Racers of 1/10 model cars need a low-profile steering servo. The space under the body shell is low, and tyres push back hard in a bend or against a kerb. The buyer makes radio-control equipment and sells it through hobby shops and a catalogue. Racers change worn gears themselves, at the track, with a screwdriver. The body must drop into the chassis's servo opening; a flexible lead may stand out beyond it, below the mounting plane.

The maker has a general precision shop for plastics, metals and electronics assembly. Outside suppliers offer castings, pressings, sheet work, heat treatment, plating, magnets, windings, springs and circuit boards.

| Need | Target or limit |
|---|---|
| Volume | 5,000 a year |
| Peak torque at 7.4 V | 2.94 N m, for about a second |
| Lasting torque | 0.6 N m |
| Speed at 7.4 V, unloaded | 60° in 0.07 s |
| Side push at the top of the spline, during a stall | 147 N (20 mm horn) |
| Commanded travel | at least 50° each way |
| Chassis opening | 41 × 21.5 mm |
| Height over all, with spline | 34 mm at most |
| Mass | 60 g at most |
| Mounting | M3 screws in grommets, 4.5 mm holes on 49.5 × 10 mm |
| Horn | 25-tooth spline, 5.9 mm over the tips, 5.4 mm at the roots, M3 screw |
| Supply and signal | two-cell battery, up to 8.4 V; three-way servo plug at 2.54 mm |
| Surroundings | −10 to 45 °C, dust and grit; no immersion |
| Gear change | by hand after removing the case screws |
| Factory cost | 60 euros at most |

## Design

## What a stalled horn asks

A stall of 2.94 N m on a 20 mm horn is 147 N, pushing sideways at the top of the spline. The last gear mesh adds its own push to the same shaft. Those two loads size bearings, teeth and pins.

The opening allows a body 40.5 × 21.0 mm. With side walls of 1.0 mm, everything lives in a room 19.0 mm wide.

## Fitting the ratio into 19 mm

The motor is brushless, with its windings on the outside, against metal. A 17 mm stator with a 4.5 mm stack gives 1.95 mN m/A. At a 10 A limit that is 19.5 mN m. If the train passes 72 %, it needs 2.94 / (0.0195 × 0.72) = 209:1.

| Choice | Alternative | Why it loses |
|---|---|---|
| Four gear meshes | Three meshes | 5.9:1 each; an 11-tooth pinion then needs a 65-tooth wheel, 33 mm across at the last mesh's module of 0.5 |
| Stator bonded into the case | Motor in its own 0.5 mm can | The stator shrinks to 16 mm. Torque goes with diameter squared: 17.3 mN m, or 2.7 N m at the horn |
| Cases milled from aluminium | Die-cast cases | Three dies to pay off over 5,000 a year, and the bearing seats still need milling |
| Output gear moulded in metal | Cut from bar | Stop lug, off-centre socket, hollow rim and spline each need cutting, which works against the cost aim |

The meshes are 11:52, 11:52, 11:36 and 11:33, or 219.4:1. That gives 0.0195 × 219.4 × 0.72 = 3.08 N m. At 7.4 V and 4,900 rpm/V the output runs free at 165 rpm, so 60° takes 0.061 s plus the start.

The largest of the first three wheels is 16 mm across, so no axis could move more than 1.5 mm sideways. All axes therefore stand on the centre plane. The first and third gears share a centre pin, 11.0 mm from the output. The second gear turns 9.45 mm further on, directly above the motor. It is a bell, hanging over a fixed hood that covers the motor pinion and holds the second gear's pin.

Counted from the base, the board's top is at 3.0 mm, the motor reaches 12.0, the gears lie between 12.5 and 21.3, and the upper bearing ends at 25.1. The case closes at 26.2 and the spline ends at 30.8 mm.

## Teeth from 12 N to 356 N

The motor pinion pushes with 0.0195 / 0.00165 = 12 N, the last mesh with 2.94 / 0.00825 = 356 N. Modules grow from 0.3 to 0.5 and wheel faces from 0.8 to 4.0 mm. With a form factor of about 0.3, root stress in the last pinion is 356 / (4.0 × 0.5 × 0.3) = 590 MPa. In the mesh before it, 136 / (1.8 × 0.4 × 0.3) = 630 MPa. These gears are case-hardened. The first wheel isn't, because 12 N doesn't call for it.

Eleven teeth would be undercut at 20°, so the pinions are shifted out by 0.4 modules. In the first three gears, the pinion's teeth, turned down, pass through a matching hole in the wheel. Torque goes by form, and staking only holds the two together. A press fit would narrow the 2.03 mm bore, which has only 0.03 mm of play on its pin.

Both pins are bought 2 mm needle rollers, held below in the middle case and above in brass bushes.

## Holding the output shaft

The bearings' middles are 12.35 mm apart. The horn's push puts 147 × 19.8 / 12.35 = 236 N on the upper one, and the 379 N tooth force adds 190 N: 426 N. The lower one sees up to 277 N. Open 686 and 685 bearings, with static ratings of 440 and 280 N, bear this with only 3 and 1 % to spare.

A lug under the output gear meets two blocks on the gear deck at 90° each way. The controller commands only 60°. A potentiometer with 220° of range reads the shaft from below, through a keyed coupler.

An O-ring of 0.6 mm cord sits in a radial gap of 0.51 mm round the shaft and keeps dust out. Overlapping lips close the seams.

## Heat, current and the lead

At 10 A, a stall loses 10² × 0.3 ohm = 30 W in the windings. In one second that would warm their 1.6 g of copper alone by almost 50 K. So the stator is bonded into aluminium, and the controller cuts the current back after about a second, or sooner by a thermistor.

Six transistors face down onto a silicone pad on the case floor. Pad and foam cushion press the board up against the motor's end cap and the potentiometer's feet. Motor and sensor plug into the board with pins, so no wire moves. The three-wire lead is soldered to the board, and its boot has a flange behind the case wall that takes a pull.

## Materials and how they are worked

| Pieces | Material | Process and what it asks |
|---|---|---|
| Three cases | aluminium 6061-T6 | milled, anodised black; room corners of 2.2 mm radius for the cutter |
| Output gear | 16MnCr5 | metal injection moulded with draft, from a similar powder such as MIM-8620; then tapped, hobbed, hardened, ground, nickel plated |
| Three pinions | 16MnCr5 | turned, hobbed, hardened; the stub stays soft for staking |
| Second and third wheels | 16MnCr5 | turned, broached, hobbed, hardened |
| First wheel | 42CrMo4 | turned, broached, hobbed |
| Motor pinion | 42CrMo4, bought pre-hardened | turned, reamed, broached for the shaft's flat, hobbed |
| Pin bushes | brass C360 | turned |
| Rotor shaft | stainless 420 | turned, hardened, ground, also its flat |
| Motor end cap | PPS-GF40 | injection moulded, bearing seat milled |
| Sensor coupler; cable boot | acetal; TPE | injection moulded |
| Control board | FR4 | etched, populated, varnished |
| Thermal pad, sheet, cushion | silicone, PET, foam | die cut |

Stator, magnet, potentiometer, bearings, pins, washers, O-ring, screws, fuse and plug are bought.

## Building it, and opening it at the track

1. Bond the stator into the middle case. Bring in the rotor on its end cap, and bond the cap.
2. Seat the lower output bearing, then screw on the potentiometer with its coupler.
3. Fit the board, with lead and boot, and solder the pins from below.
4. Lay the first washer, slide the first gear under the hood, and drop in both pins.
5. Add the second gear on its washer, the output gear, the third gear, the upper bearing and the O-ring.
6. Lower the upper case, close the bottom case, and drive four M2 × 16 screws from below.

For a gear change, the same four screws release the upper case. Output bearings and pins are sliding fits, so every gear but the motor pinion lifts out by hand. That pinion is pressed on the rotor shaft, under the hood. It is cut from steel bought pre-hardened, which wears more slowly than brass and can still be reamed. A press of 0.02 mm would load this steel to 205,000 × 0.02 / 1.5 = 2,700 MPa, three times its yield. So bores and shafts are gauged and paired in two groups, for 0.002 to 0.007 mm. So light a press only keeps the pinion from sliding. The torque goes by form, through a flat on the shaft 0.55 mm from its axis. At 19.5 mN m, the flat's edge bears 3 × 19.5 / (0.51² × 1.1) = 204 MPa if half the flat's width bears. Play of up to 0.01 mm raises this, so reversing stalls must be tested; a closer fit would help. The coupler's off-centre key keeps the sensor's position.

## Check against the brief

| Target | Verdict |
|---|---|
| 2.94 N m peak | 3.08 N m worked out at 10 A, but the bearings allow only 2.94 N m, at about 9.5 A; to be tested |
| 0.6 N m lasting | takes 0.6 / (219 × 0.72 × 0.00195) = 1.95 A, about 1.1 W in cold windings; warming to be tested |
| 60° in 0.07 s | 0.061 s plus the start; to be tested |
| 147 N side push | not shown at 2.94 N m, to which each servo's current is limited: 426 of 440 N and 277 of 280 N leave less than setting errors may add, so both bearings need higher static ratings; the 3.08 N m of a full 10 A would miss it |
| Travel | met, 60° each way of at least 50° |
| Opening | met for the body, 40.5 × 21.0 mm in 41 × 21.5 mm; the boot stands out 6.3 mm below the tabs, so the lead end has to go in first, at a tilt, which is to be tested; if it jams, the boot must be shorter |
| Height | met, 30.8 of 34 mm |
| Mass | not shown: about 58 of 60 g with the lead, on estimates for stator and potentiometer; to be weighed, and the cases lightened if need be |
| Mounting, horn | met: 4.5 mm holes on 49.5 × 10 mm; 25 teeth, 5.9 and 5.4 mm, M3 |
| Supply, plug | to be tested: the plug fits, but a stall draws more than its lasting current; the supplier must confirm 5.3 A for a second, or better contacts are needed. The transistors' 20 V cover 8.4 V |
| Temperature, dust | to be tested |
| Gear change | missed for the motor pinion, which stays on its shaft; unless the buyer accepts this, hood and pinion must become removable; met for all other gears |
| 5,000 a year | not shown: the processes suit it and the moulds are small, but machine hours for 15,000 milled cases are to be worked out |
| Cost | not costed yet, which must be done before release; served by cases without dies, the moulded output gear and bought pins |

The trade-offs:

- The last two meshes stand a limited number of stalls, not endless ones. How many is to be tested; too few would call for wider faces. The gear set is a spare part, and a servo saver in the linkage should take crashes; the buyer must say whether the cars have one.
- At the full 3.08 N m, the bearing loads grow by 5 % and pass both static ratings. So the controller's current limit is set on each finished servo to 2.94 N m measured at the horn, at about 10 × 2.94 / 3.08 = 9.5 A and never above 10 A, which leaves no torque in reserve. Gears changed at the track run on the old setting: a new set that passes over 1 % more torque takes the lower bearing past its 280 N. Racers can't measure that at the track, so this too calls for bearings with higher static ratings. If the train passes less than 2.94 / (0.0195 × 219.4) = 69 %, even 10 A misses the peak torque, and the stator's stack must grow.
- Backlash at the horn is estimated at 0.8°, which a racer may feel; how much is allowed is a question for the buyer. The hardened bores are too small to grind and need 0.03 mm of play.
- At 10 A in the motor, a stall takes 32 W for about a second. That draws about 4.3 A from the battery at 7.4 V, and 32 / 6 = 5.3 A once it has run down to 6 V, both above the plug's lasting 3 A. A short could start a fire, so a 5 A fuse sits in the supply wire, against the plug. It can't guard the plug's contacts between 3 and 5 A, where only the controller cuts back. Tests must show before release that the fuse protects the lead, yet doesn't blow in repeated stalls, even on a low battery, and take away the steering.

Would you accept a motor pinion that racers can't change, if a wear test shows that it lasts as long as the motor?

design.py (build123d, millimetres) builds the pieces and their assembly, and ends with product, the parts list, where each made piece names the folder of its shop programs. Its other words: bodies: what moves as one, the first standing still; joins: how the copies of a body hold; joints: a tree, each at 0 in the pose drawn; stops: copies that meet at the end of a range; couples: gears, screws, belts and cables; cables: drawn only; order: each copy with the way it comes from, and how far; show: about six seconds of the product at work; yearly: how many are made in a year; spec: the ratings, loads, sizes and flows of such a product; drives: what moves each axis; tools: tool points with their payload; tolerances: datums, sizes and fits that matter, by piece. Part 1 of 2:

FILE: design.py
"""Low-profile brushless steering servo, 40.5 x 21 x 26.2 mm, 2.94 N m, 0.07 s / 60 degrees."""
import math
from typing import NamedTuple

from build123d import *


# ---- Outside of the three cases; heights count from the base
BODY_L, BODY_W, BODY_H = 40.5, 21.0, 26.2
CORNER_R = 1.0
SEAM_LOW, SEAM_HIGH, SHOULDER = 4.4, 11.4, 24.4
SEAM_BREAK, EDGE_BREAK = 0.15, 0.3
CROWN_INSET, CROWN_NOSE_R, CROWN_END_R = 0.5, 2.0, 0.8  # the raised deck on top
RAMP_X, RAMP_ANGLE, RAMP_CREST_R = -15.4, 30, 2.0
TAB_SPAN, TAB_W, TAB_Z, TAB_T = 54.5, 18.0, 16.6, 2.5
TAB_TIP_R, TAB_ROOT_R = 0.6, 1.25
MOUNT_PITCH, MOUNT_D, MOUNT_SLOT = (49.5, 10.0), 4.5, 2.8  # standard-size servo pattern, for grommets and M3 screws
SCREW_PITCH = (35.8, 16.3)
RECESS, RECESS_H, RECESS_R = 5.0, 1.7, 2.2
SCREW_D, SCREW_L, SCREW_HOLE = 2.0, 16.0, 2.4  # M2, length
SCREW_TAP_D, SCREW_THREAD, SCREW_DRILLED = 1.6, 7.0, 8.2

# ---- Inside of the cases
ROOM_L, ROOM_W, ROOM_CUT, ROOM_R = 38.7, 19.0, 5.55, 2.2  # the eight-sided room that all three share
SPIGOT_PLAY, LIP_PLAY = 0.015, 0.05  # a side: the gear deck in the upper case, the lip in the bottom case
SPIGOT_RELIEF = 0.15  # at the deck's four slanted corners, so that only its sides and ends locate
LIP_H, LIP_WALL, LEAD_IN = 0.8, 0.85, 0.3
POCKET_R = 1.6
FLOOR, LEDGE_Z, LEDGE_W, REBATE_Z = 0.8, 2.0, 0.9, 2.8
TRAY_L, TRAY_TONGUE, TRAY_BLOCK_R = 28.9, 9.2, 2.2
DECK_Z = 12.5  # the gear deck on the middle case
HOOD_D, HOOD_Z, HOOD_FRONT = 8.0, 17.5, 2.6
HOOD_SLOT_H, HOOD_SLOT_D, HOOD_SLOT_REACH = 1.7, 16.0, 0.3
FIRST_LIFT, FIRST_SLIDE = 0.4, 1.3  # the first gear's way out from under the hood
PINION_ROOM_D = 4.4
BLOCK_X, BLOCK_Y, BLOCK_Z, BLOCK_CLEAR_D = 4.6, (5.8, 8.0), 14.9, 16.5  # two stop blocks on the gear deck
SENSOR_ROOM_X, SENSOR_Z = -0.4, 7.4
CEILING_Z, VAULT_Z = 21.7, 25.3
VAULT_X, VAULT_Y = (-12.0, 4.8), 2.9  # two pockets in the ceiling, either side of the pin bushes
EAVES_X, EAVES_W, EAVES_Z = (-18.5, -13.0), 10.0, 23.5  # a third under the ramp
WELL, WELL_AT, WELL_Z = (6.0, 5.0), (1.4, 5.4), 8.3  # two pockets in the gear deck


# ---- Gear train, 219 : 1
class Gear(NamedTuple):
    module: float
    teeth: int
    shift: float
    backlash: float = 0.01
    pressure_angle: float = 20

    @property
    def pitch_d(self):
        return self.module * self.teeth

    @property
    def tip_d(self):
        return self.pitch_d + 2 * self.module * (1 + self.shift)

    @property
    def root_d(self):
        return self.pitch_d - 2 * self.module * (1.25 - self.shift)


SHIFT = 0.4
FINE_PINION, FINE_WHEEL = Gear(0.3, 11, SHIFT), Gear(0.3, 52, -SHIFT)  # first and second mesh; 0.3 is the finest hob
SECOND_PINION, THIRD_WHEEL = Gear(0.4, 11, SHIFT), Gear(0.4, 36, -0.28)  # the shifts spread this pair by 0.05, to the pins of the second mesh
THIRD_PINION, FINAL_WHEEL = Gear(0.5, 11, SHIFT), Gear(0.5, 33, -SHIFT)
MOTOR_TURN, SECOND_TURN = 180 / FINE_PINION.teeth, 180 / SECOND_PINION.teeth  # a gap of each faces a tooth of its wheel

OUTPUT_X = 10.6
CENTRE_X = OUTPUT_X - (THIRD_PINION.pitch_d + FINAL_WHEEL.pitch_d) / 2
MOTOR_X = CENTRE_X - (FINE_PINION.pitch_d + FINE_WHEEL.pitch_d) / 2  # the second pin stands over the motor

PIN_D, PIN_END = 2.0, 0.2  # needle rollers; they slip into their seats, and the cover traps them
PIN_SEAT_D, GEAR_BORE = 2.01, 2.03  # the gears are reamed, and nothing is pressed on them that would close their bores
CENTRE_PIN_L, CENTRE_PIN_Z = 15.8, 9.3
SECOND_PIN_L, SECOND_PIN_Z = 9.8, 15.0
WASHER_D, WASHER_BORE, WASHER_T = 5.0, 2.2, 0.3
WASHER_SEAT_D, WASHER_Z = 5.1, 12.4  # the first gear's washer lies in a recess
BUSH_D, BUSH_L, BUSH_Z, BUSH_BORE, BUSH_BREAK = 3.5, 3.9, 21.45, 2.03, 0.2
PRESS, BUSH_PRESS = 0.004, 0.02  # on the diameter; the steel motor pinion yields at about 0.007
GEAR_BREAK = 0.1
STAKE_H, STAKE_SET, STAKE_SPREAD, STAKE_ROOM = 0.25, 0.1, 0.25, 0.35  # the ends of a pinion's teeth are staked over into a recess of its wheel
STUB_LEAD, FLANK_PLAY = 0.2, 0.01  # lead-in, and play between a pinion's teeth and the hole in its wheel, until they are staked
RIB_R = 0.3  # crush ribs of the moulded pieces

FIRST_Z, FIRST_FACE, FIRST_PINION_L, FIRST_STUB_D = WASHER_Z + WASHER_T, 0.8, 2.5, 3.6
SECOND_Z, SECOND_FACE = 13.8, 1.1
BELL_D, BELL_BORE, BELL_H, BELL_TOP = 10.0, 8.6, 5.4, 1.4
SECOND_PINION_L, SECOND_STUB_D = 3.5, 4.8
THIRD_Z, THIRD_FACE, THIRD_PINION_L, THIRD_STUB_D = FIRST_Z + FIRST_PINION_L, 1.8, 6.1, 6.0
MOTOR_PINION_Z, MOTOR_PINION_L = 12.5, 1.4


class Bearing(NamedTuple):
    bore: float
    outside: float
    width: float
    inner_land: float
    outer_land: float


# ---- Output shaft; only the spline shows
SPLINE_TEETH, SPLINE_ROOT_D, SPLINE_CREST, SPLINE_FOOT = 25, 5.4, 0.15, 0.46  # Futaba 25-tooth horn spline, 5.9 over the tips
SPLINE_D, SPLINE_Z, SPLINE_TOP, SPLINE_BREAK = 5.9, 26.2, 30.8, 0.35
HORN_SCREW_D, HORN_TAP_D, HORN_THREAD, HORN_DRILLED = 3.0, 2.5, 6.0, 8.0  # M3 horn screw
CORE_D, CORE_Z, DRAFT = 2.0, 17.0, 1  # the shaft is cored on below the thread
RIM_BORE, WEB_T = 12.2, 1.6  # hollow under the final wheel
# A stall on a 20 mm horn puts up to 430 N on the upper bearing and 280 N on the lower, which their static ratings of 440 N and 280 N just bear.
LOWER_BEARING, LOWER_BEARING_Z = Bearing(5, 11, 3, 6.8, 9.3), 9.5  # ISO 618/5: an open 685, narrower than the shielded one
UPPER_BEARING, UPPER_BEARING_Z = Bearing(6, 13, 3.5, 8.0, 11.0), 21.6  # ISO 618/6: an open 686, narrower than the shielded one
JOURNAL_PLAY, END_FLOAT = 0.015, 0.15  # both bearings slide off by hand
SHAFT_Z, LOWER_SHOULDER_D, UPPER_SHOULDER_D = 9.8, 5.6, 6.6
FINAL_Z, FINAL_FACE = 15.2, 4.0
STOP_R, STOP_W, STOP_Z, TRAVEL = 7.2, 2.4, 12.8, 90  # the stop lug, moulded under the final wheel
KEY_L, KEY_W, KEY_H, KEY_OFF = 3.2, 1.8, 2.0, 0.3  # socket for the sensor coupler, off centre so that it fits one way
RELIEF_D, RELIEF_H = 10.6, 0.1  # keeps the seat's shoulder off the inner ring
O_RING_CORD, GLAND_D, GLAND_Z, GLAND_BREAK, SHAFT_HOLE = 0.6, 7.0, 25.85, 0.1, 6.2

# ---- Motor
STATOR_D, STATOR_BORE, STATOR_Z, STACK = 17.0, 9.0, 5.6, 4.5
MOTOR_KEY_D, MOTOR_KEY_Z = 3.6, 5.8  # the boss round the centre pin runs down the motor bore and keys the stator
SLOTS, YOKE, TOOTH_W, SHOE, SLOT_MOUTH = 6, 1.4, 2.4, 0.5, 0.8
COIL_D, COIL_BORE, COIL_END, COIL_GAP = 14.3, 10.0, 1.3, 1.8
COIL_ROOM_D, COIL_ROOM_Z, BEARING_BOSS_D = 14.7, 11.7, 6.7
GLUE = 0.03  # on the diameter
MAGNET_D, MAGNET_Z, MAGNET_L = 8.4, 5.7, 4.1
MOTOR_BEARING, MOTOR_BEARING_Z = Bearing(1.5, 5, 2, 2.6, 4.2), (3.5, 10.0)  # 691X
ROTOR_D, COLLAR_D, COLLAR_L = 2.4, 3.2, 0.6
ROTOR_FLAT = 0.55  # from the axis; it drives the motor pinion, and is ground 0 to 0.01 below the flat in its bore
ROTOR_FLOAT = 0.2  # under the lower bearing; the magnet sits low in the stack and draws the upper one onto its seat
CAP_D, CAP_Z, CAP_WALL, CAP_FILLET, CAP_BOSS_Z = 16.8, 3.0, 0.85, 0.25, 5.2
CAP_RIBS, CAP_RIB_D = 6, 17.12
CAP_LUG_D, CAP_LUG_R, CAP_LUG_H, CAP_NOTCH_W = 2.8, 8.3, 1.2, 3.0  # turns the cap so that its holes meet the stator's pins
HALL_D, HALL_BORE, HALL_T = 15.0, 8.8, 0.4  # the rotor passes through it
HALL_CHIP, HALL_CHIP_R = (0.9, 1.6, 0.8), 4.95
THERMISTOR, THERMISTOR_R = (0.8, 1.6, 0.8), 6.2
PIN_ROW, SENSE_PITCH = 5.4, 1.27
PHASE_PINS = [(PIN_ROW, y) for y in (-4.0, 0, 4.0)]  # from the motor's axis
SENSE_PINS = [(-PIN_ROW, SENSE_PITCH * (k - 2.5)) for k in range(6)]
PHASE_PIN_D, SENSE_PIN_D, PIN_TIP_Z = 0.8, 0.45, 1.6
PHASE_HOLE, SENSE_HOLE, CAP_HOLE = 1.05, 0.7, 1.2

# ---- Sensor
POT_W, POT_H, POT_CUT, POT_FLANGE = 10.0, 2.6, 1.5, 0.8
POT_EAR_PITCH, POT_EAR_W, POT_PILOT_D, POT_PILOT_BORE, POT_PILOT_H = 14.0, 3.2, 7.6, 5.4, 0.8
POT_SHAFT_D, POT_BLADE_L, POT_BLADE_W, POT_BLADE_H, POT_BLADE_OFF = 3.0, 2.2, 1.4, 1.3, 0.3
POT_PINS, POT_PIN_D, POT_HOLE = [(-3.9, y) for y in (-2.0, 0, 2.0)], 0.45, 0.75  # from the output's axis
POT_FEET, POT_FOOT_D = [(2.6, y) for y in (-3.6, 3.6)], 1.2
POT_SCREW_D, POT_SCREW_L, POT_SCREW_HOLE = 1.6, 3.0, 1.8
POT_TAP_D, POT_THREAD, POT_DRILLED = 1.25, 3.0, 4.0
COUPLER_D, COUPLER_Z, COUPLER_H = 4.6, 7.6, 2.0
COUPLER_PLAY, COUPLER_SLIDE = 0.2, 0.3  # across and along each key
KEY_RIB_PITCH, BLADE_RIB_PITCH, RIB_CRUSH = 1.0, 0.8, 0.1

# ---- Board and what lies under it
# Pad and cushion press the board up against the motor's end cap and the potentiometer's feet; the ledges catch it in a crash.
BOARD_T, BOARD_PLAY = 0.8, 0.25
FET, FET_H = 3.3, 0.8
BRIDGE_X, BRIDGE_SPAN = MOTOR_X + PHASE_PINS[0][0], 6.4  # each phase pin stands between its two transistors
FET_PLACES = [(BRIDGE_X + side * BRIDGE_SPAN / 2, y) for side in (-1, 1) for _, y in PHASE_PINS]  # low sides, then high sides
PAD_L, PAD_W, PAD_T = 10.4, 12.0, 0.8
CUSHION_L, CUSHION_W, CUSHION_T, CUSHION_AT = 3.6, 4.4, 2.0, (9.8, -0.6)
SHEET_T, SHEET_PLAY = 0.1, 0.2
LEAD_PAD_X, LEAD_PAD_PITCH, LEAD_HOLE = 13.0, 1.9, 1.15

# ---- Lead
LEAD_Z, WIRE_D = 3.1, 1.2
BOOT_COLLAR, BOOT_COLLAR_L = (6.6, 3.5), 1.2  # width
BOOT_ROOT, BOOT_TIP, BOOT_L = (5.6, 3.0), (4.8, 2.4), 6.3  # widths
BOOT_BAND, BOOT_BAND_L = (4.9, 2.5), 0.9
BOOT_NOTCH, BOOT_FLANGE, BOOT_FLANGE_L = (5.2, 2.6), (8.8, 4.2), 2.0  # the flange bears on the cases all round the notch
BOOT_SQUEEZE, BOOT_GRIP = 0.2, 0.2  # by which the cases pinch the boot's neck, and the boot the lead
FLANGE_ROOM_Z = 5.3
LOOP_X, LOOP_R, PLUG_Y = 68.0, 12.0, -20.0  # the lead is 150 long with its plug and lies in one loop
PLUG_L, PLUG_W, PLUG_H, PLUG_PITCH = 14.0, 7.9, 2.7, 2.54  # Futaba J plug
FUSE_D, FUSE_L = 2.6, 13.0  # over its shrink sleeve

BASE = (Align.CENTER, Align.CENTER, Align.MIN)
BOARD_Z, BOARD_TOP = CAP_Z - BOARD_T, CAP_Z
LIP_Z = SEAM_LOW - LIP_H
STATOR_TOP = STATOR_Z + STACK
UPPER_SEAT_Z = UPPER_BEARING_Z + UPPER_BEARING.width + END_FLOAT
LOWER_JOURNAL_D, UPPER_JOURNAL_D = LOWER_BEARING.bore - JOURNAL_PLAY, UPPER_BEARING.bore - JOURNAL_PLAY


def level(z):
    return Plane.XY.offset(z)


def corners(pitch):
    return [(sx * pitch[0] / 2, sy * pitch[1] / 2) for sx, sy in ((1, 1), (-1, 1), (-1, -1), (1, -1))]


def lead_in(d, x, z, way, size=LEAD_IN):
    """The chamfer at the mouth of a bore on the centre plane; way is 1 if the bore runs up from z, -1 if down."""
    with BuildPart() as cone:
        with Locations(Plane((x, 0, z), z_dir=(0, 0, way))):
            Cone(d / 2 + size, d / 2 - size, 2 * size, align=BASE)
    return cone.part


# ---- Outlines that several pieces share
def body_outline():
    with BuildSketch() as outline:
        RectangleRounded(BODY_L, BODY_W, CORNER_R)
    return outline.sketch


def room_outline(inset=0.0, relief=0.0):
    """Eight-sided, so that metal stays round the four case screws."""
    x, y = ROOM_L / 2 - inset, ROOM_W / 2 - inset
    with BuildSketch() as outline:
        Rectangle(2 * x, 2 * y)
        chamfer(outline.vertices(), ROOM_CUT + relief - inset * (2 - math.sqrt(2)))
        fillet(outline.vertices(), ROOM_R)
    return outline.sketch


def tray_outline(width=ROOM_W, inset=0.0, end=ROOM_L / 2):
    """A cross that passes between the four screw recesses."""
    with BuildSketch() as outline:
        Rectangle(TRAY_L - 2 * inset, width - 2 * inset)
        with Locations((inset - ROOM_L / 2, 0)):
            Rectangle(ROOM_L / 2 + end - 2 * inset, TRAY_TONGUE - 2 * inset, align=(Align.MIN, Align.CENTER))
        inward = [v for v in outline.vertices() if abs(v.X) < TRAY_L / 2 + 0.1 and abs(v.Y) < TRAY_TONGUE / 2 + 0.1]
        outward = [v for v in outline.vertices() if v not in inward]
        fillet(outward, POCKET_R - inset)
        inward = [v for v in outline.vertices() if abs(v.X) < TRAY_L / 2 + 0.1 and abs(v.Y) < TRAY_TONGUE / 2 + 0.1]
        fillet(inward, TRAY_BLOCK_R + inset)
    return outline.sketch


def stator_outline(play=0.0):
    """Round about the motor's axis, with a notch behind the tooth that faces the centre pin."""
    with BuildSketch() as outline:
        Circle((STATOR_D + play) / 2)
        with Locations((CENTRE_X - MOTOR_X, 0)):
            Circle((MOTOR_KEY_D + GLUE - play) / 2, mode=Mode.SUBTRACT)
        fillet(outline.vertices().group_by(Axis.X)[-1], POCKET_R + (play - GLUE) / 2)
    return outline.sketch


def tooth_outline(gear, tip_d=None):
    """Involute teeth, the first of them on +X; tip_d turns their tips down."""
    angle = math.radians(gear.pressure_angle)
    base, root, tip = gear.pitch_d / 2 * math.cos(angle), gear.root_d / 2, (tip_d or gear.tip_d) / 2
    thickness = gear.module * (math.pi / 2 + 2 * gear.shift * math.tan(angle)) - gear.backlash
    start, pitch = max(base, root), 2 * math.pi / gear.teeth

    def flank(r, middle, side):
        roll = math.acos(min(base / r, 1))
        turn = middle + side * (thickness / gear.pitch_d + math.tan(angle) - angle - math.tan(roll) + roll)
        return Vector(r * math.cos(turn), r * math.sin(turn))

    def circle(r, turn):
        return Vector(r * math.cos(turn), r * math.sin(turn))

    edges = []
    for middle in (k * pitch for k in range(gear.teeth)):
        for side in (-1, 1):
            edges.append(Edge.make_three_point_arc(*(flank(r, middle, side) for r in (start, (start + tip) / 2, tip))))
            if root < base:
                edges.append(Edge.make_line(flank(root, middle, side), flank(base, middle, side)))
        edges.append(Edge.make_three_point_arc(flank(tip, middle, -1), circle(tip, middle), flank(tip, middle, 1)))
        edges.append(Edge.make_three_point_arc(flank(root, middle, 1), circle(root, middle + pitch / 2), flank(root, middle + pitch, -1)))
    face = Face(Wire(edges))
    return face if face.normal_at().Z > 0 else -face


# ---- Cases
def crown_outline():
    with BuildSketch() as outline:
        with Locations((RAMP_X, 0)):
            Rectangle(BODY_L / 2 - CROWN_INSET - RAMP_X, BODY_W - 2 * CROWN_INSET, align=(Align.MIN, Align.CENTER))
        fillet(outline.vertices().group_by(Axis.X)[0], CROWN_NOSE_R)
        fillet(outline.vertices().group_by(Axis.X)[-1], CROWN_END_R)
    return outline.sketch


def tab_outline():
    with BuildSketch() as outline:
        RectangleRounded(TAB_SPAN, TAB_W, TAB_TIP_R)
        with Locations(*corners(MOUNT_PITCH)):
            Circle(MOUNT_D / 2, mode=Mode.SUBTRACT)
        with Locations(*corners((TAB_SPAN, MOUNT_PITCH[1]))):
            Rectangle(TAB_SPAN - MOUNT_PITCH[0], MOUNT_SLOT, mode=Mode.SUBTRACT)
    return outline.sketch


def tab_root_outline():
    """The hollow blends from the sides of the tabs into the body's round corners."""
    x, y = BODY_L / 2 - CORNER_R, BODY_W / 2 - CORNER_R
    rise = TAB_W / 2 + TAB_ROOT_R - y
    run = math.sqrt((CORNER_R + TAB_ROOT_R) ** 2 - rise ** 2)
    with BuildSketch() as outline:
        Rectangle(2 * (x + run), 2 * (y + rise * CORNER_R / (CORNER_R + TAB_ROOT_R)))
        with Locations(*corners((2 * (x + run), 2 * (y + rise)))):
            Circle(TAB_ROOT_R, mode=Mode.SUBTRACT)
    return outline.sketch


def vault_outline():
    with BuildSketch() as outline:
        with Locations(*[(sum(VAULT_X) / 2, side * (VAULT_Y + ROOM_W / 2 - LIP_WALL) / 2) for side in (-1, 1)]):
            RectangleRounded(VAULT_X[1] - VAULT_X[0], ROOM_W / 2 - LIP_WALL - VAULT_Y, ROOM_R)
    return outline.sketch


def eaves_outline():
    with BuildSketch() as outline:
        with Locations((sum(EAVES_X) / 2, 0)):
            RectangleRounded(EAVES_X[1] - EAVES_X[0], EAVES_W, ROOM_R)
    return outline.sketch


def make_upper_case():
    rise = BODY_H - SHOULDER
    run = rise / math.tan(math.radians(RAMP_ANGLE))
    with BuildPart() as crown:
        extrude(level(SHOULDER) * crown_outline(), rise)
        chamfer(crown.edges().group_by(Axis.Z)[-1], EDGE_BREAK)
        with BuildSketch(Plane.XZ) as side:
            Polygon((RAMP_X, SHOULDER), (BODY_L / 2, SHOULDER), (BODY_L / 2, BODY_H), (RAMP_X + run, BODY_H), align=None)
            fillet(side.vertices().group_by(Axis.Y)[-1].sort_by(Axis.X)[0], RAMP_CREST_R)
        extrude(amount=BODY_W / 2, both=True, mode=Mode.INTERSECT)
    with BuildPart() as tabs:
        extrude(level(TAB_Z) * tab_outline(), TAB_T)
        chamfer(tabs.edges().group_by(Axis.Z)[0] + tabs.edges().group_by(Axis.Z)[-1], SEAM_BREAK)
        extrude(level(TAB_Z) * tab_root_outline(), TAB_T)
    with BuildPart() as case:
        extrude(level(SEAM_HIGH) * body_outline(), SHOULDER - SEAM_HIGH)
        chamfer(case.edges().group_by(Axis.Z)[0], SEAM_BREAK)
        chamfer(case.edges().group_by(Axis.Z)[-1], EDGE_BREAK)
        add([crown.part, tabs.part])
        # gear room and lightening pockets
        extrude(level(SEAM_HIGH) * room_outline(), CEILING_Z - SEAM_HIGH, mode=Mode.SUBTRACT)
        extrude(level(CEILING_Z) * vault_outline(), VAULT_Z - CEILING_Z, mode=Mode.SUBTRACT)
        extrude(level(CEILING_Z) * eaves_outline(), EAVES_Z - CEILING_Z, mode=Mode.SUBTRACT)
        # bearing seat, O-ring gland and shaft hole
        for d, top in ((UPPER_BEARING.outside, UPPER_SEAT_Z), (RELIEF_D, UPPER_SEAT_Z + RELIEF_H), (GLAND_D, GLAND_Z), (SHAFT_HOLE, BODY_H)):
            with Locations((OUTPUT_X, 0, CEILING_Z)):
                Cylinder(d / 2, top - CEILING_Z, align=BASE, mode=Mode.SUBTRACT)
        add([lead_in(UPPER_BEARING.outside, OUTPUT_X, CEILING_Z, 1), lead_in(GLAND_D, OUTPUT_X, UPPER_SEAT_Z + RELIEF_H, 1, GLAND_BREAK)], mode=Mode.SUBTRACT)
        # bush seats
        with Locations((CENTRE_X, 0, CEILING_Z), (MOTOR_X, 0, CEILING_Z)):
            Cylinder(BUSH_D / 2, BUSH_Z + BUSH_L - CEILING_Z, align=BASE, mode=Mode.SUBTRACT)
        add([lead_in(BUSH_D, x, CEILING_Z, 1) for x in (CENTRE_X, MOTOR_X)], mode=Mode.SUBTRACT)
        with Locations(level(SEAM_HIGH)):
            with Locations(*corners(SCREW_PITCH)):
                Cylinder(SCREW_D / 2, SCREW_THREAD, align=BASE, mode=Mode.SUBTRACT)
                Cylinder(SCREW_TAP_D / 2, SCREW_DRILLED, align=BASE, mode=Mode.SUBTRACT)
    return case.part


def sensor_room_outline():
    with BuildSketch() as outline:
        add(room_outline(LIP_WALL))
        with Locations((SENSOR_ROOM_X, 0)):
            Rectangle(BODY_L, BODY_W, align=(Align.MAX, Align.CENTER), mode=Mode.SUBTRACT)
        fillet(outline.vertices().group_by(Axis.X)[0], ROOM_R)
    return outline.sketch


def well_outline():
    with BuildSketch() as outline:
        with Locations(*[(WELL_AT[0], side * WELL_AT[1]) for side in (-1, 1)]):
            RectangleRounded(*WELL, ROOM_R)
    return outline.sketch


def hood_outline():
    with BuildSketch() as outline:
        with Locations((MOTOR_X, 0)):
            Circle(HOOD_D / 2)
        with Locations((MOTOR_X + HOOD_FRONT, 0)):
            Rectangle(HOOD_D, HOOD_D, align=(Align.MIN, Align.CENTER), mode=Mode.SUBTRACT)
    return outline.sketch


def block_outline():
    """The two blocks that the output's lug meets, hollowed where the first wheel passes."""
    with BuildSketch() as outline:
        with Locations(*[(BLOCK_X, side * sum(BLOCK_Y) / 2) for side in (-1, 1)]):
            Rectangle(OUTPUT_X - STOP_W / 2 - BLOCK_X, BLOCK_Y[1] - BLOCK_Y[0], align=(Align.MIN, Align.CENTER))
        with Locations((CENTRE_X + FIRST_SLIDE, 0)):
            Circle(BLOCK_CLEAR_D / 2, mode=Mode.SUBTRACT)
    return outline.sketch


def flange_room_outline():
    """The end of the tray's tongue, where the boot's flange stands."""
    with BuildSketch() as outline:
        with Locations((ROOM_L / 2, 0)):
            RectangleRounded(2 * BOOT_FLANGE_L, TRAY_TONGUE, POCKET_R, align=(Align.MAX, Align.CENTER))
    return outline.sketch


def make_middle_case():
    with BuildPart() as case:
        extrude(level(SEAM_LOW) * body_outline(), SEAM_HIGH - SEAM_LOW)
        chamfer(case.edges().group_by(Axis.Z)[0] + case.edges().group_by(Axis.Z)[-1], SEAM_BREAK)
        # the gear deck and the lip below it locate the other two cases
        extrude(level(SEAM_HIGH) * room_outline(SPIGOT_PLAY, SPIGOT_RELIEF), DECK_Z - SEAM_HIGH)
        extrude(level(LIP_Z) * room_outline(LIP_PLAY), LIP_H)
        chamfer(case.edges().group_by(Axis.Z)[0] + case.edges().group_by(Axis.Z)[-1], LEAD_IN)
        # hood over the motor pinion, slotted for the first wheel; it carries the second pin
        extrude(level(DECK_Z) * hood_outline(), HOOD_Z - DECK_Z)
        with Locations((CENTRE_X - HOOD_SLOT_REACH, 0, DECK_Z)):
            Cylinder(HOOD_SLOT_D / 2, HOOD_SLOT_H, align=BASE, mode=Mode.SUBTRACT)
        # stop blocks, pin seats and the washer's recess
        extrude(level(DECK_Z) * block_outline(), BLOCK_Z - DECK_Z)
        for d, x, z in ((PIN_SEAT_D, CENTRE_X, CENTRE_PIN_Z), (PIN_SEAT_D, MOTOR_X, SECOND_PIN_Z), (WASHER_SEAT_D, CENTRE_X, WASHER_Z)):
            with Locations((x, 0, z)):
                Cylinder(d / 2, HOOD_Z - z, align=BASE, mode=Mode.SUBTRACT)
        # motor bore with its key, room for the coil ends, bearing seat
        seat_top = MOTOR_BEARING_Z[1] + MOTOR_BEARING.width
        for d, top in ((STATOR_D + GLUE, MOTOR_KEY_Z), (MOTOR_BEARING.outside, seat_top), (PINION_ROOM_D, DECK_Z + HOOD_SLOT_H)):
            with Locations((MOTOR_X, 0, LIP_Z)):
                Cylinder(d / 2, top - LIP_Z, align=BASE, mode=Mode.SUBTRACT)
        extrude(Pos(MOTOR_X, 0, MOTOR_KEY_Z) * stator_outline(GLUE), STATOR_TOP - MOTOR_KEY_Z, mode=Mode.SUBTRACT)
        with BuildSketch(level(STATOR_TOP)):
            with Locations((MOTOR_X, 0)):
                Circle(COIL_ROOM_D / 2)
                Circle(BEARING_BOSS_D / 2, mode=Mode.SUBTRACT)
        extrude(amount=COIL_ROOM_Z - STATOR_TOP, mode=Mode.SUBTRACT)
        with Locations((MOTOR_X + CAP_LUG_R, 0, LIP_Z)):
            Box(2 * CAP_NOTCH_W, CAP_NOTCH_W, LIP_H, align=BASE, mode=Mode.SUBTRACT)
        # sensor room, room for the boot's flange, pilot bore and seat of the lower output bearing
        extrude(level(LIP_Z) * sensor_room_outline(), SENSOR_Z - LIP_Z, mode=Mode.SUBTRACT)
        extrude(level(LIP_Z) * flange_room_outline(), FLANGE_ROOM_Z - LIP_Z, mode=Mode.SUBTRACT)
        with Locations((ROOM_L / 2, 0, LIP_Z)):
            Box(2 * BOOT_FLANGE_L, TRAY_TONGUE, LIP_H, align=BASE, mode=Mode.SUBTRACT)
        for d, z in ((POT_PILOT_D, SENSOR_Z), (LOWER_BEARING.outside, LOWER_BEARING_Z)):
            with Locations((OUTPUT_X, 0, z)):
                Cylinder(d / 2, DECK_Z - z, align=BASE, mode=Mode.SUBTRACT)
        with Locations(*[(OUTPUT_X, side * POT_EAR_PITCH / 2, SENSOR_Z) for side in (-1, 1)]):
            Cylinder(POT_SCREW_D / 2, POT_THREAD, align=BASE, mode=Mode.SUBTRACT)
            Cylinder(POT_TAP_D / 2, POT_DRILLED, align=BASE, mode=Mode.SUBTRACT)
        extrude(level(WELL_Z) * well_outline(), DECK_Z - WELL_Z, mode=Mode.SUBTRACT)
        add([
            lead_in(STATOR_D + GLUE, MOTOR_X, LIP_Z, 1), lead_in(MOTOR_BEARING.outside, MOTOR_X, STATOR_TOP, 1),
            lead_in(LOWER_BEARING.outside, OUTPUT_X, DECK_Z, -1),
            lead_in(PIN_SEAT_D, MOTOR_X, HOOD_Z, -1), lead_in(PIN_SEAT_D, CENTRE_X, WASHER_Z, -1),
        ], mode=Mode.SUBTRACT)
        with Locations(*corners(SCREW_PITCH)):
            Hole(SCREW_HOLE / 2)
    return case.part


def recess_outline():
    with BuildSketch() as outline:
        with Locations(*corners((BODY_L, BODY_W))):
            RectangleRounded(2 * RECESS, 2 * RECESS, RECESS_R)
    return outline.sketch


def make_bottom_case():
    with BuildPart() as case:
        extrude(body_outline(), SEAM_LOW)
        chamfer(case.edges().group_by(Axis.Z)[0], EDGE_BREAK)
        chamfer(case.edges().group_by(Axis.Z)[-1], SEAM_BREAK)
        extrude(recess_outline(), RECESS_H, mode=Mode.SUBTRACT)
        # rebate for the lip, ledges for the board, floor
        extrude(level(REBATE_Z) * room_outline(), SEAM_LOW - REBATE_Z, mode=Mode.SUBTRACT)
        extrude(level(LEDGE_Z) * tray_outline(), REBATE_Z - LEDGE_Z, mode=Mode.SUBTRACT)
        extrude(level(FLOOR) * tray_outline(ROOM_W - 2 * LEDGE_W), LEDGE_Z - FLOOR, mode=Mode.SUBTRACT)
        with Locations((BODY_L / 2, 0, LEAD_Z)):
            Box(BODY_L - ROOM_L + 1, *BOOT_NOTCH, mode=Mode.SUBTRACT)
        with Locations(*corners(SCREW_PITCH)):
            Hole(SCREW_HOLE / 2)
    return case.part


# ---- Gears. Each pinion ends in a stub whose teeth are turned down; the wheel is broached to take it, and the stub is staked.
def pinion(gear, length, stub_d, stub_l, staked=True):
    with BuildPart() as part:
        extrude(tooth_outline(gear, stub_d), stub_l)
        with BuildSketch():
            Circle(stub_d)
            Circle(pilot_d(gear) / 2 if staked else stub_d / 2 - GEAR_BREAK, mode=Mode.SUBTRACT)
        extrude(amount=STAKE_SET, mode=Mode.SUBTRACT)
        if staked:
            extrude(level(STAKE_SET) * tooth_outline(gear._replace(backlash=-STAKE_SET), stub_d + 2 * STAKE_SPREAD), STAKE_H - STAKE_SET)
        extrude(level(stub_l) * tooth_outline(gear), length - stub_l)
        for end in (Plane.XY.rotated((180, 0, 0)), level(length)):
            with Locations(end):
                CounterSinkHole(GEAR_BORE / 2, GEAR_BORE / 2 + GEAR_BREAK, length, 90)
    return part.part


def make_first_pinion():
    return pinion(FINE_PINION, FIRST_PINION_L, FIRST_STUB_D, FIRST_FACE)


def make_second_pinion():
    return pinion(SECOND_PINION, SECOND_PINION_L, SECOND_STUB_D, BELL_TOP)


def make_third_pinion():
    return pinion(THIRD_PINION, THIRD_PINION_L, THIRD_STUB_D, THIRD_FACE)


def make_motor_pinion():
    with BuildPart() as part:
        extrude(tooth_outline(FINE_PINION), MOTOR_PINION_L)
        with BuildSketch():
            Circle((MOTOR_BEARING.bore - PRESS) / 2)
            with Locations((ROTOR_FLAT, 0)):
                Rectangle(ROTOR_D, ROTOR_D, align=(Align.MIN, Align.CENTER), mode=Mode.SUBTRACT)
        extrude(amount=MOTOR_PINION_L, mode=Mode.SUBTRACT)
    return part.part


def pilot_d(gear):
    """The stock drill that clears a pinion's root."""
    return round(gear.root_d + 0.1, 1)


def stub_teeth(gear, stub_d):
    """Size for size on the stub's ground tips and free on its flanks, so that the rim under the teeth isn't squeezed onto the pin."""
    return tooth_outline(gear._replace(backlash=gear.backlash - FLANK_PLAY), stub_d)


def stub_hole(gear, stub_d, stub_l):
    """What a wheel loses for its pinion: the recess for the stake on z = 0, the toothed hole, and the lead-in at its far end."""
    with BuildPart() as hole:
        extrude(stub_teeth(gear, stub_d), stub_l)
        Cylinder(pilot_d(gear) / 2, stub_l, align=BASE)
        Cylinder(stub_d / 2 + STAKE_ROOM, STAKE_H, align=BASE)
        add(lead_in(pilot_d(gear), 0, stub_l, -1, STUB_LEAD))
    return hole.part


def flat_wheel(gear, face, mate, stub_d):
    with BuildPart() as wheel:
        extrude(tooth_outline(gear), face)
        add(stub_hole(mate, stub_d, face), mode=Mode.SUBTRACT)
    return wheel.part


def make_first_wheel():
    return flat_wheel(FINE_WHEEL, FIRST_FACE, FINE_PINION, FIRST_STUB_D)


def make_second_wheel():
    with BuildPart() as wheel:
        extrude(tooth_outline(FINE_WHEEL), SECOND_FACE)
        Cylinder(BELL_D / 2, BELL_H, align=BASE)
        chamfer(wheel.edges().group_by(Axis.Z)[-1], LEAD_IN)
        Cylinder(BELL_BORE / 2, BELL_H - BELL_TOP, align=BASE, mode=Mode.SUBTRACT)
        add(Location((0, 0, BELL_H - BELL_TOP), (0, 0, SECOND_TURN)) * stub_hole(SECOND_PINION, SECOND_STUB_D, BELL_TOP), mode=Mode.SUBTRACT)
    return wheel.part


def make_third_wheel():
    return flat_wheel(THIRD_WHEEL, THIRD_FACE, THIRD_PINION, THIRD_STUB_D)


def output_profile():
    """Radius and height above the base, from the shaft's lower end to the top of the spline."""
    lower, upper, spline = LOWER_JOURNAL_D / 2, UPPER_JOURNAL_D / 2, SPLINE_D / 2
    web, top, lean = FINAL_Z + FINAL_FACE - WEB_T, FINAL_Z + FINAL_FACE, math.tan(math.radians(DRAFT))
    return [
        (lower - LEAD_IN, SHAFT_Z), (lower, SHAFT_Z + LEAD_IN), (lower, DECK_Z),
        (LOWER_SHOULDER_D / 2, DECK_Z), (LOWER_SHOULDER_D / 2 + lean * (web - LEAD_IN - DECK_Z), web - LEAD_IN),
        (LOWER_SHOULDER_D / 2 + 2 * LEAD_IN, web), (RIM_BORE / 2, web), (RIM_BORE / 2, FINAL_Z),
        (FINAL_WHEEL.tip_d / 2, FINAL_Z), (FINAL_WHEEL.tip_d / 2, top), (UPPER_SHOULDER_D / 2, top), (UPPER_SHOULDER_D / 2, UPPER_BEARING_Z),
        (upper, UPPER_BEARING_Z), (upper, SPLINE_Z - LEAD_IN), (spline, SPLINE_Z),
        (spline, SPLINE_TOP - SPLINE_BREAK), (spline - SPLINE_BREAK, SPLINE_TOP),
    ]


def tooth_gaps(gear):
    with BuildSketch() as gaps:
        Circle(gear.tip_d / 2 + 1)
        add(tooth_outline(gear, gear.tip_d + 0.1), mode=Mode.SUBTRACT)
    return gaps.sketch


def spline_gaps():
    """Between straight-flanked serrations."""
    foot = math.sqrt(SPLINE_ROOT_D ** 2 - SPLINE_FOOT ** 2) / 2
    rise = (SPLINE_D / 2 - foot) * SPLINE_FOOT / (SPLINE_FOOT - SPLINE_CREST)
    with BuildSketch() as gaps:
        Circle(SPLINE_D / 2 + 1)
        Circle(SPLINE_ROOT_D / 2, mode=Mode.SUBTRACT)
        with PolarLocations(foot, SPLINE_TEETH):
            Polygon((-rise, 0), (0, -SPLINE_FOOT / 2), (rise, 0), (0, SPLINE_FOOT / 2), align=None, mode=Mode.SUBTRACT)
    return gaps.sketch


def output_blank(profile):
    """What the mould forms: shaft, web and rim, the stop lug, the key's socket and the spline."""
    core_top = CORE_D / 2 + math.tan(math.radians(DRAFT / 2)) * (SPLINE_TOP - CORE_Z)
    with BuildPart() as blank:
        with BuildSketch(Plane.XZ):
            Polygon((0, SHAFT_Z), *profile, (core_top, SPLINE_TOP), (CORE_D / 2, CORE_Z), (0, CORE_Z), align=None)
        revolve(axis=Axis.Z)
        with BuildSketch(level(FINAL_Z)) as lug:
            with Locations((CORE_D, 0)):
                Rectangle(STOP_R - CORE_D, STOP_W, align=(Align.MIN, Align.CENTER))
        extrude(amount=STOP_Z - FINAL_Z, taper=DRAFT / 2)
        extrude(lug.sketch, FINAL_FACE - WEB_T)
        with BuildSketch(level(SHAFT_Z)):
            with Locations((KEY_OFF, 0)):
                SlotOverall(KEY_L, KEY_W)
        extrude(amount=KEY_H, mode=Mode.SUBTRACT)
        chamfer(blank.faces().sort_by(Axis.Z)[0].inner_wires()[0].edges(), GEAR_BREAK)
        extrude(level(SPLINE_Z) * spline_gaps(), SPLINE_TOP - SPLINE_Z, mode=Mode.SUBTRACT)
    return blank.part


def make_output_gear():
    """Built at its height in the servo."""
    with BuildPart() as gear:
        add(output_blank(output_profile()))
        extrude(level(FINAL_Z) * tooth_gaps(FINAL_WHEEL), FINAL_FACE, mode=Mode.SUBTRACT)
        with Locations((0, 0, SPLINE_TOP)):
            CounterSinkHole(HORN_SCREW_D / 2, HORN_SCREW_D / 2 + 0.2, HORN_THREAD, 90)
            Hole(HORN_TAP_D / 2, HORN_DRILLED)
    return gear.part


def make_pin_bush():
    with BuildPart() as bush:
        Cylinder((BUSH_D + BUSH_PRESS) / 2, BUSH_L, align=BASE)
        Hole(BUSH_BORE / 2)
        chamfer(bush.edges().group_by(Axis.Z)[0] + [bush.edges().group_by(Axis.Z)[-1].sort_by(SortBy.RADIUS)[-1]], BUSH_BREAK)
    return bush.part


# ---- Motor
def rotor_profile():
    """Radius and height above the base of the rotor shaft, from its lower end up."""
    journal, bottom, top = MOTOR_BEARING.bore / 2, MOTOR_BEARING_Z[0], MOTOR_PINION_Z + MOTOR_PINION_L
    low, high, collar = bottom + MOTOR_BEARING.width, MOTOR_BEARING_Z[1], MAGNET_Z + MAGNET_L
    return [
        (journal - GEAR_BREAK, bottom), (journal, bottom + LEAD_IN), (journal, low), (ROTOR_D / 2, low),
        (ROTOR_D / 2, collar - COLLAR_L), (COLLAR_D / 2, collar - COLLAR_L), (COLLAR_D / 2, collar), (ROTOR_D / 2, collar),
        (ROTOR_D / 2, high), (journal, high), (journal, top - LEAD_IN), (journal - GEAR_BREAK, top),
    ]


def make_rotor_shaft():
    """Built at its height in the servo."""
    profile = rotor_profile()
    with BuildPart() as shaft:
        with BuildSketch(Plane.XZ):
            Polygon((0, profile[0][1]), *profile, (0, profile[-1][1]), align=None)
        revolve(axis=Axis.Z)
        with Locations((ROTOR_FLAT, 0, MOTOR_PINION_Z - LEAD_IN)):
            Box(ROTOR_D, ROTOR_D, MOTOR_PINION_L + 2 * LEAD_IN, align=(Align.MIN, Align.CENTER, Align.MIN), mode=Mode.SUBTRACT)
    return shaft.part


def make_rotor_magnet():
    with BuildPart() as magnet:
        Cylinder(MAGNET_D / 2, MAGNET_L, align=BASE)
        chamfer(magnet.edges().filter_by(GeomType.CIRCLE), SEAM_BREAK)
        with Locations((0, 0, MAGNET_L)):
            CounterBoreHole((ROTOR_D + GLUE) / 2, COLLAR_D / 2 + 0.1, COLLAR_L)
    return magnet.part


def slot_outline(inset=0.0):
    """The six winding slots, between teeth that lie on the X axis and at every 60 degrees."""
    with BuildSketch() as outline:
        Circle(STATOR_D / 2 - YOKE - inset)
        Circle(STATOR_BORE / 2 + SHOE + inset, mode=Mode.SUBTRACT)
        with PolarLocations(0, SLOTS):
            Rectangle(STATOR_D, TOOTH_W + 2 * inset, align=(Align.MIN, Align.CENTER), mode=Mode.SUBTRACT)
    return outline.sketch


def make_stator_stack():
    with BuildPart() as stack:
        extrude(stator_outline(), STACK)
        chamfer(stack.edges().filter_by(GeomType.CIRCLE), SEAM_BREAK)
        Hole(STATOR_BORE / 2)
        extrude(slot_outline(), STACK, mode=Mode.SUBTRACT)
        with PolarLocations(STATOR_BORE / 2, SLOTS, 180 / SLOTS):
            Box(4 * SHOE, SLOT_MOUTH, STACK, align=BASE, mode=Mode.SUBTRACT)
    return stack.part


def make_stator_windings():
    with BuildPart() as coils:
        with Locations((0, 0, -COIL_END), (0, 0, STACK)):
            Cylinder(COIL_D / 2, COIL_END, align=BASE)
            Cylinder(COIL_BORE / 2, COIL_END, align=BASE, mode=Mode.SUBTRACT)
        fillet(coils.edges().group_by(Axis.Z)[0] + coils.edges().group_by(Axis.Z)[-1], COIL_END / 2)
        extrude(slot_outline(0.1), STACK)
        with Locations(level(-COIL_END), level(STACK)):
            with PolarLocations(COIL_D / 2, SLOTS, 180 / SLOTS):
                Box(COIL_D - COIL_BORE + 1, COIL_GAP, COIL_END, align=BASE, mode=Mode.SUBTRACT)
    return coils.part


def make_hall_board():
    """The stator's ring board: three Hall sensors and a thermistor between the coils, three phase pins and six sensor pins below."""
    pin_l = STATOR_Z - COIL_END - HALL_T - PIN_TIP_Z
    with BuildPart() as board:
        Cylinder(HALL_D / 2, HALL_T, align=BASE)
        Hole(HALL_BORE / 2)
        with Locations(level(HALL_T)):
            with PolarLocations(HALL_CHIP_R, 3, 90, 180):
                Box(*HALL_CHIP, align=BASE)
            with PolarLocations(THERMISTOR_R, 1, -90):
                Box(*THERMISTOR, align=BASE)
        for places, d in ((PHASE_PINS, PHASE_PIN_D), (SENSE_PINS, SENSE_PIN_D)):
            with Locations(*[(x, y, -pin_l) for x, y in places]):
                Cylinder(d / 2, pin_l, align=BASE)
    return board.part


def crush_rib(height):
    """Upright, with a pointed top that leads it in."""
    with BuildPart() as rib:
        Cylinder(RIB_R, height - 2 * RIB_R, align=BASE)
        with Locations((0, 0, height - 2 * RIB_R)):
            Cone(RIB_R, RIB_R / 5, 2 * RIB_R, align=BASE)
    return rib.part


def end_cap(stock):
    """Ribs centre it in the motor bore; stock is what the mould leaves in the bearing seat."""
    height, boss, shoulder = STATOR_Z - CAP_Z, CAP_BOSS_Z - CAP_Z, MOTOR_BEARING_Z[0] - ROTOR_FLOAT - CAP_Z + stock
    rib = crush_rib(height - LEAD_IN)
    with BuildPart() as cap:
        Cylinder(CAP_D / 2, height, align=BASE)
        chamfer(cap.edges().group_by(Axis.Z)[-1], SEAM_BREAK)
        with PolarLocations(CAP_RIB_D / 2 - RIB_R, CAP_RIBS, 180 / CAP_RIBS):
            add(rib)
        with Locations((CAP_LUG_R, 0)):
            Cylinder(CAP_LUG_D / 2, CAP_LUG_H, align=BASE)
        with BuildSketch(level(CAP_WALL)):
            Circle(STATOR_D / 2 - CAP_WALL)
            Circle(BEARING_BOSS_D / 2, mode=Mode.SUBTRACT)
        extrude(amount=height, mode=Mode.SUBTRACT)
        fillet(cap.edges().filter_by_position(Axis.Z, CAP_WALL, CAP_WALL), CAP_FILLET)
        with Locations((0, 0, boss)):
            Cylinder(BEARING_BOSS_D / 2, height, align=BASE, mode=Mode.SUBTRACT)
            CounterBoreHole(MOTOR_BEARING.outer_land / 2, MOTOR_BEARING.outside / 2 - stock, boss - shoulder)
        add(lead_in(MOTOR_BEARING.outside, 0, boss, -1), mode=Mode.SUBTRACT)
        with BuildSketch():
            with Locations(*PHASE_PINS):
                Circle(CAP_HOLE / 2)
            with Locations((-PIN_ROW, 0)):
                SlotCenterToCenter(SENSE_PINS[-1][1] - SENSE_PINS[0][1], CAP_HOLE, rotation=90)
        extrude(amount=CAP_WALL, mode=Mode.SUBTRACT)
    return cap.part


def make_motor_end_cap():
    return end_cap(0)


# ---- Sensor
def make_potentiometer_body():
    """Its mounting face lies on z = 0. Three pins go down through the board, and two feet stand on it."""
    with BuildPart() as body:
        with BuildSketch() as plan:
            Rectangle(POT_W, POT_W)
            chamfer(plan.vertices(), POT_CUT)
        extrude(amount=-POT_H)
        with BuildSketch():
            SlotCenterToCenter(POT_EAR_PITCH, POT_EAR_W, rotation=90)
            with GridLocations(0, POT_EAR_PITCH, 1, 2):
                Circle(POT_SCREW_HOLE / 2, mode=Mode.SUBTRACT)
        extrude(amount=-POT_FLANGE)
        with BuildSketch():
            Circle(POT_PILOT_D / 2 - 0.03)
            Circle(POT_PILOT_BORE / 2, mode=Mode.SUBTRACT)
        extrude(amount=POT_PILOT_H)
        chamfer(body.edges().group_by(Axis.Z)[-1], LEAD_IN)
        Hole(POT_SHAFT_D / 2 + 0.02, POT_H - POT_FLANGE)
        for places, d, end in ((POT_PINS, POT_PIN_D, PIN_TIP_Z), (POT_FEET, POT_FOOT_D, BOARD_TOP)):
            with Locations(*[(x, y, end - SENSOR_Z) for x, y in places]):
                Cylinder(d / 2, SENSOR_Z - POT_H - end, align=BASE)
    return body.part


def make_potentiometer_shaft():
    shoulder = COUPLER_Z - SENSOR_Z
    with BuildPart() as shaft:
        with Locations((0, 0, POT_FLANGE - POT_H)):
            Cylinder(POT_SHAFT_D / 2, POT_H - POT_FLANGE + shoulder, align=BASE)
        with BuildSketch(level(shoulder)):
            with Locations((0, POT_BLADE_OFF)):
                SlotOverall(POT_BLADE_L, POT_BLADE_W, rotation=90)
        extrude(amount=POT_BLADE_H)
        chamfer(shaft.edges().group_by(Axis.Z)[-1], LEAD_IN)
    return shaft.part


def make_sensor_coupler():
    """The socket lies across the key, so that the coupler takes up an offset between sensor and shaft. Both lie off centre and fit one way only; ribs leave neither any play."""
    rib = crush_rib(KEY_H - LEAD_IN)
    with BuildPart() as coupler:
        Cylinder(COUPLER_D / 2, COUPLER_H, align=BASE)
        with BuildSketch(level(COUPLER_H)):
            with Locations((KEY_OFF, 0)):
                SlotOverall(KEY_L - COUPLER_SLIDE, KEY_W - COUPLER_PLAY)
        extrude(amount=KEY_H)
        chamfer(coupler.edges().group_by(Axis.Z)[-1], LEAD_IN)
        fillet(coupler.faces().filter_by(Axis.Z).sort_by(Axis.Z)[1].inner_wires()[0].edges(), SEAM_BREAK)
        with Locations((KEY_OFF, 0, COUPLER_H)):
            with GridLocations(KEY_RIB_PITCH, KEY_W + 2 * (RIB_CRUSH - RIB_R), 2, 2):
                add(rib)
        with BuildSketch():
            with Locations((0, POT_BLADE_OFF)):
                SlotOverall(POT_BLADE_L + COUPLER_SLIDE, POT_BLADE_W + COUPLER_PLAY, rotation=90)
                with GridLocations(POT_BLADE_W + 2 * (RIB_R - RIB_CRUSH), BLADE_RIB_PITCH, 2, 2):
                    Circle(RIB_R, mode=Mode.SUBTRACT)
        extrude(amount=POT_BLADE_H + COUPLER_PLAY, mode=Mode.SUBTRACT)
    return coupler.part


# ---- Electrics
def board_outline():
    return tray_outline(inset=BOARD_PLAY, end=TRAY_L / 2)


def make_control_board():
    with BuildPart() as board:
        extrude(board_outline(), BOARD_T)
        for places, d in ((PHASE_PINS, PHASE_HOLE), (SENSE_PINS, SENSE_HOLE)):
            with Locations(*[(MOTOR_X + x, y) for x, y in places]):
                Hole(d / 2)
        with Locations(*[(OUTPUT_X + x, y) for x, y in POT_PINS]):
            Hole(POT_HOLE / 2)
        with Locations(*[(LEAD_PAD_X, k * LEAD_PAD_PITCH) for k in (-1, 0, 1)]):
            Hole(LEAD_HOLE / 2)
    return board.part


def make_transistor():
    with BuildPart() as package:
        Box(FET, FET, FET_H, align=BASE)
    return package.part


def pad_outline():
    with BuildSketch() as outline:
        RectangleRounded(PAD_L, PAD_W, 0.5)
    return outline.sketch


def make_thermal_pad():
    with BuildPart() as pad:
        extrude(pad_outline(), PAD_T)
    return pad.part


def cushion_outline():
    with BuildSketch() as outline:
        RectangleRounded(CUSHION_L, CUSHION_W, 0.5)
    return outline.sketch


def make_board_cushion():
    with BuildPart() as cushion:
        extrude(cushion_outline(), CUSHION_T)
    return cushion.part


def sheet_outline():
    """It covers the floor, with a window for the thermal pad."""
    with BuildSketch() as outline:
        add(tray_outline(ROOM_W - 2 * LEDGE_W, SHEET_PLAY))
        with Locations((BRIDGE_X, 0)):
            RectangleRounded(PAD_L + SHEET_PLAY, PAD_W + SHEET_PLAY, 0.5, mode=Mode.SUBTRACT)
    return outline.sketch


def make_insulating_sheet():
    with BuildPart() as sheet:
        extrude(sheet_outline(), SHEET_T)
    return sheet.part


def lead_passage():
    with BuildSketch() as outline:
        SlotOverall(3 * WIRE_D - BOOT_GRIP, WIRE_D - BOOT_GRIP)
    return outline.sketch


def make_cable_boot():
    """Along X; its origin is where the lead leaves the case."""
    wall = (BODY_L - ROOM_L) / 2
    with BuildPart() as boot:
        with BuildSketch(Plane.YZ.offset(-wall)):
            Rectangle(*BOOT_FLANGE)
        extrude(amount=-BOOT_FLANGE_L)
        fillet(boot.edges().filter_by(Axis.Z).group_by(Axis.X)[-1], POCKET_R - (TRAY_TONGUE - BOOT_FLANGE[0]) / 2)
        with BuildSketch(Plane.YZ):
            Rectangle(*(size + BOOT_SQUEEZE for size in BOOT_NOTCH))
        extrude(amount=-wall)
        with BuildSketch(Plane.YZ):
            RectangleRounded(*BOOT_COLLAR, 0.6)
        extrude(amount=BOOT_COLLAR_L)
        fillet(boot.edges().group_by(Axis.X)[-1], SEAM_BREAK)
        for x, section in ((BOOT_COLLAR_L, BOOT_ROOT), (BOOT_L - BOOT_BAND_L, BOOT_TIP)):
            with BuildSketch(Plane.YZ.offset(x)):
                RectangleRounded(*section, 1.0)
        loft(ruled=True)
        with BuildSketch(Plane.YZ.offset(BOOT_L)):
            RectangleRounded(*BOOT_BAND, 1.0)
        extrude(amount=-BOOT_BAND_L)
        fillet(boot.edges().group_by(Axis.X)[-1], SEAM_BREAK)
        with BuildSketch(Plane.YZ):
            add(lead_passage())
        extrude(amount=BOOT_L, both=True, mode=Mode.SUBTRACT)
    return boot.part

def make_plug():
    """The wires enter at x = 0, the receiver's pins at the far end; a rib on the signal side keys it."""
    with BuildPart() as plug:
        Box(PLUG_L, PLUG_W, PLUG_H, align=(Align.MIN, Align.CENTER, Align.MIN))
        chamfer(plug.edges().filter_by(Axis.X), EDGE_BREAK)
        with Locations((PLUG_L, PLUG_W / 2, PLUG_H - EDGE_BREAK)):
            Box(PLUG_L * 0.7, 2.0, 0.8, align=(Align.MAX, Align.CENTER, Align.MAX))
        for y in (-PLUG_PITCH, 0, PLUG_PITCH):
            with Locations((PLUG_L, y, PLUG_H / 2)):
                Box(PLUG_L, 1.0, 1.0, mode=Mode.SUBTRACT)
            with Locations((0, y, PLUG_H / 2)):
                Box(4.0, 1.8, 1.8, mode=Mode.SUBTRACT)
            with Locations((PLUG_L / 2, y, PLUG_H)):
                Box(3.0, 1.4, 0.8, mode=Mode.SUBTRACT)
    return plug.part


def make_lead_fuse():
    """Placed like the plug, against which its sleeve ends; the supply wire is drawn right through it."""
    with BuildPart() as fuse:
        with BuildSketch(Plane.YZ):
            with Locations((0, PLUG_H / 2)):
                Circle(FUSE_D / 2)
                Circle(WIRE_D / 2 + 0.1, mode=Mode.SUBTRACT)
        extrude(amount=-FUSE_L)
    return fuse.part


# ---- Standard parts
def pan_head_screw(d, length):
    """ISO 7045; the head bears on z = 0."""
    head_h = 0.8 * d
    with BuildPart() as screw:
        with BuildSketch(Plane.XZ):
            with BuildLine():
                Polyline((0.6 * d, head_h), (0, head_h), (0, -length), (0.38 * d, -length), (d / 2, 0.12 * d - length), (d / 2, 0), (d, 0), (d, 0.45 * head_h))
                RadiusArc((d, 0.45 * head_h), (0.6 * d, head_h), -0.6 * d)
            make_face()
        revolve(axis=Axis.Z)
        for turn in (0, 90):
            with BuildSketch(Plane.XZ.rotated((0, 0, turn))):
                Polygon((-0.2 * d, 0.3 * head_h), (0.2 * d, 0.3 * head_h), (0.52 * d, head_h), (-0.52 * d, head_h), align=None)
            extrude(amount=0.11 * d, both=True, mode=Mode.SUBTRACT)
    return screw.part


def needle_roller(length):
    """DIN 5402-3, with flat ends."""
    with BuildPart() as pin:
        Cylinder(PIN_D / 2, length, align=BASE)
        fillet(pin.edges().filter_by(GeomType.CIRCLE), PIN_END)
    return pin.part


def inner_ring(bearing):
    with BuildPart() as ring:
        Cylinder(bearing.inner_land / 2, bearing.width, align=BASE)
        Hole(bearing.bore / 2)
    return ring.part


def outer_ring(bearing):
    """Balls and cage are one recessed band on this ring"""
    with BuildPart() as ring:
        Cylinder(bearing.outside / 2, bearing.width, align=BASE)
        chamfer(ring.edges().filter_by(GeomType.CIRCLE), GEAR_BREAK)
        Hole(bearing.inner_land / 2 + 0.02)
        with Locations((0, 0, 0), (0, 0, bearing.width)):
            Cylinder(bearing.outer_land / 2, 2 * LEAD_IN, mode=Mode.SUBTRACT)
    return ring.part


def make_thrust_washer():
    with BuildPart() as washer:
        Cylinder(WASHER_D / 2, WASHER_T, align=BASE)
        Hole(WASHER_BORE / 2)
    return washer.part


def make_o_ring():
    with BuildPart() as ring:
        Torus((UPPER_BEARING.bore + GLAND_D) / 4, O_RING_CORD / 2)
    return ring.part


PLUG_AT = Location((LOOP_X - LOOP_R, PLUG_Y, 0), (0, 0, -90))

if __name__ == "__main__":
    case_screw, sensor_screw = pan_head_screw(SCREW_D, SCREW_L), pan_head_screw(POT_SCREW_D, POT_SCREW_L)
    bush, washer, transistor = make_pin_bush(), make_thrust_washer(), make_transistor()
    motor_inner, motor_outer = inner_ring(MOTOR_BEARING), outer_ring(MOTOR_BEARING)
    UPSIDE_DOWN = (180, 0, 0)
    assembly = Compound(children=[
        Location() * make_middle_case(),  # Middle case-1
        Location() * make_upper_case(),  # Upper case-1
        Location() * make_bottom_case(),  # Bottom case-1
        *[Location((x, y, RECESS_H), UPSIDE_DOWN) * case_screw for x, y in corners(SCREW_PITCH)],  # Case screw, thread lock
        Location((OUTPUT_X, 0, 0)) * make_output_gear(),  # Output gear-1
        Location((OUTPUT_X, 0, LOWER_BEARING_Z)) * outer_ring(LOWER_BEARING),  # Lower bearing outer ring-1
        Location((OUTPUT_X, 0, LOWER_BEARING_Z)) * inner_ring(LOWER_BEARING),  # Lower bearing inner ring-1
        Location((OUTPUT_X, 0, UPPER_BEARING_Z)) * outer_ring(UPPER_BEARING),  # Upper bearing outer ring-1
        Location((OUTPUT_X, 0, UPPER_BEARING_Z)) * inner_ring(UPPER_BEARING),  # Upper bearing inner ring-1
        Location((OUTPUT_X, 0, GLAND_Z - O_RING_CORD / 2)) * make_o_ring(),  # O-ring-1
        Location((CENTRE_X, 0, CENTRE_PIN_Z)) * needle_roller(CENTRE_PIN_L),  # Centre pin-1
        Location((MOTOR_X, 0, SECOND_PIN_Z)) * needle_roller(SECOND_PIN_L),  # Second pin-1
        *[Location((x, 0, BUSH_Z)) * bush for x in (CENTRE_X, MOTOR_X)],  # Pin bush
        *[Location(at) * washer for at in ((CENTRE_X, 0, WASHER_Z), (MOTOR_X, 0, HOOD_Z))],  # Thrust washer
        Location((CENTRE_X, 0, FIRST_Z)) * make_first_wheel(),  # First wheel-1
        Location((CENTRE_X, 0, FIRST_Z)) * make_first_pinion(),  # First pinion-1
        Location((MOTOR_X, 0, SECOND_Z)) * make_second_wheel(),  # Second wheel-1
        Location((MOTOR_X, 0, SECOND_Z + BELL_H - BELL_TOP), (0, 0, SECOND_TURN)) * make_second_pinion(),  # Second pinion-1
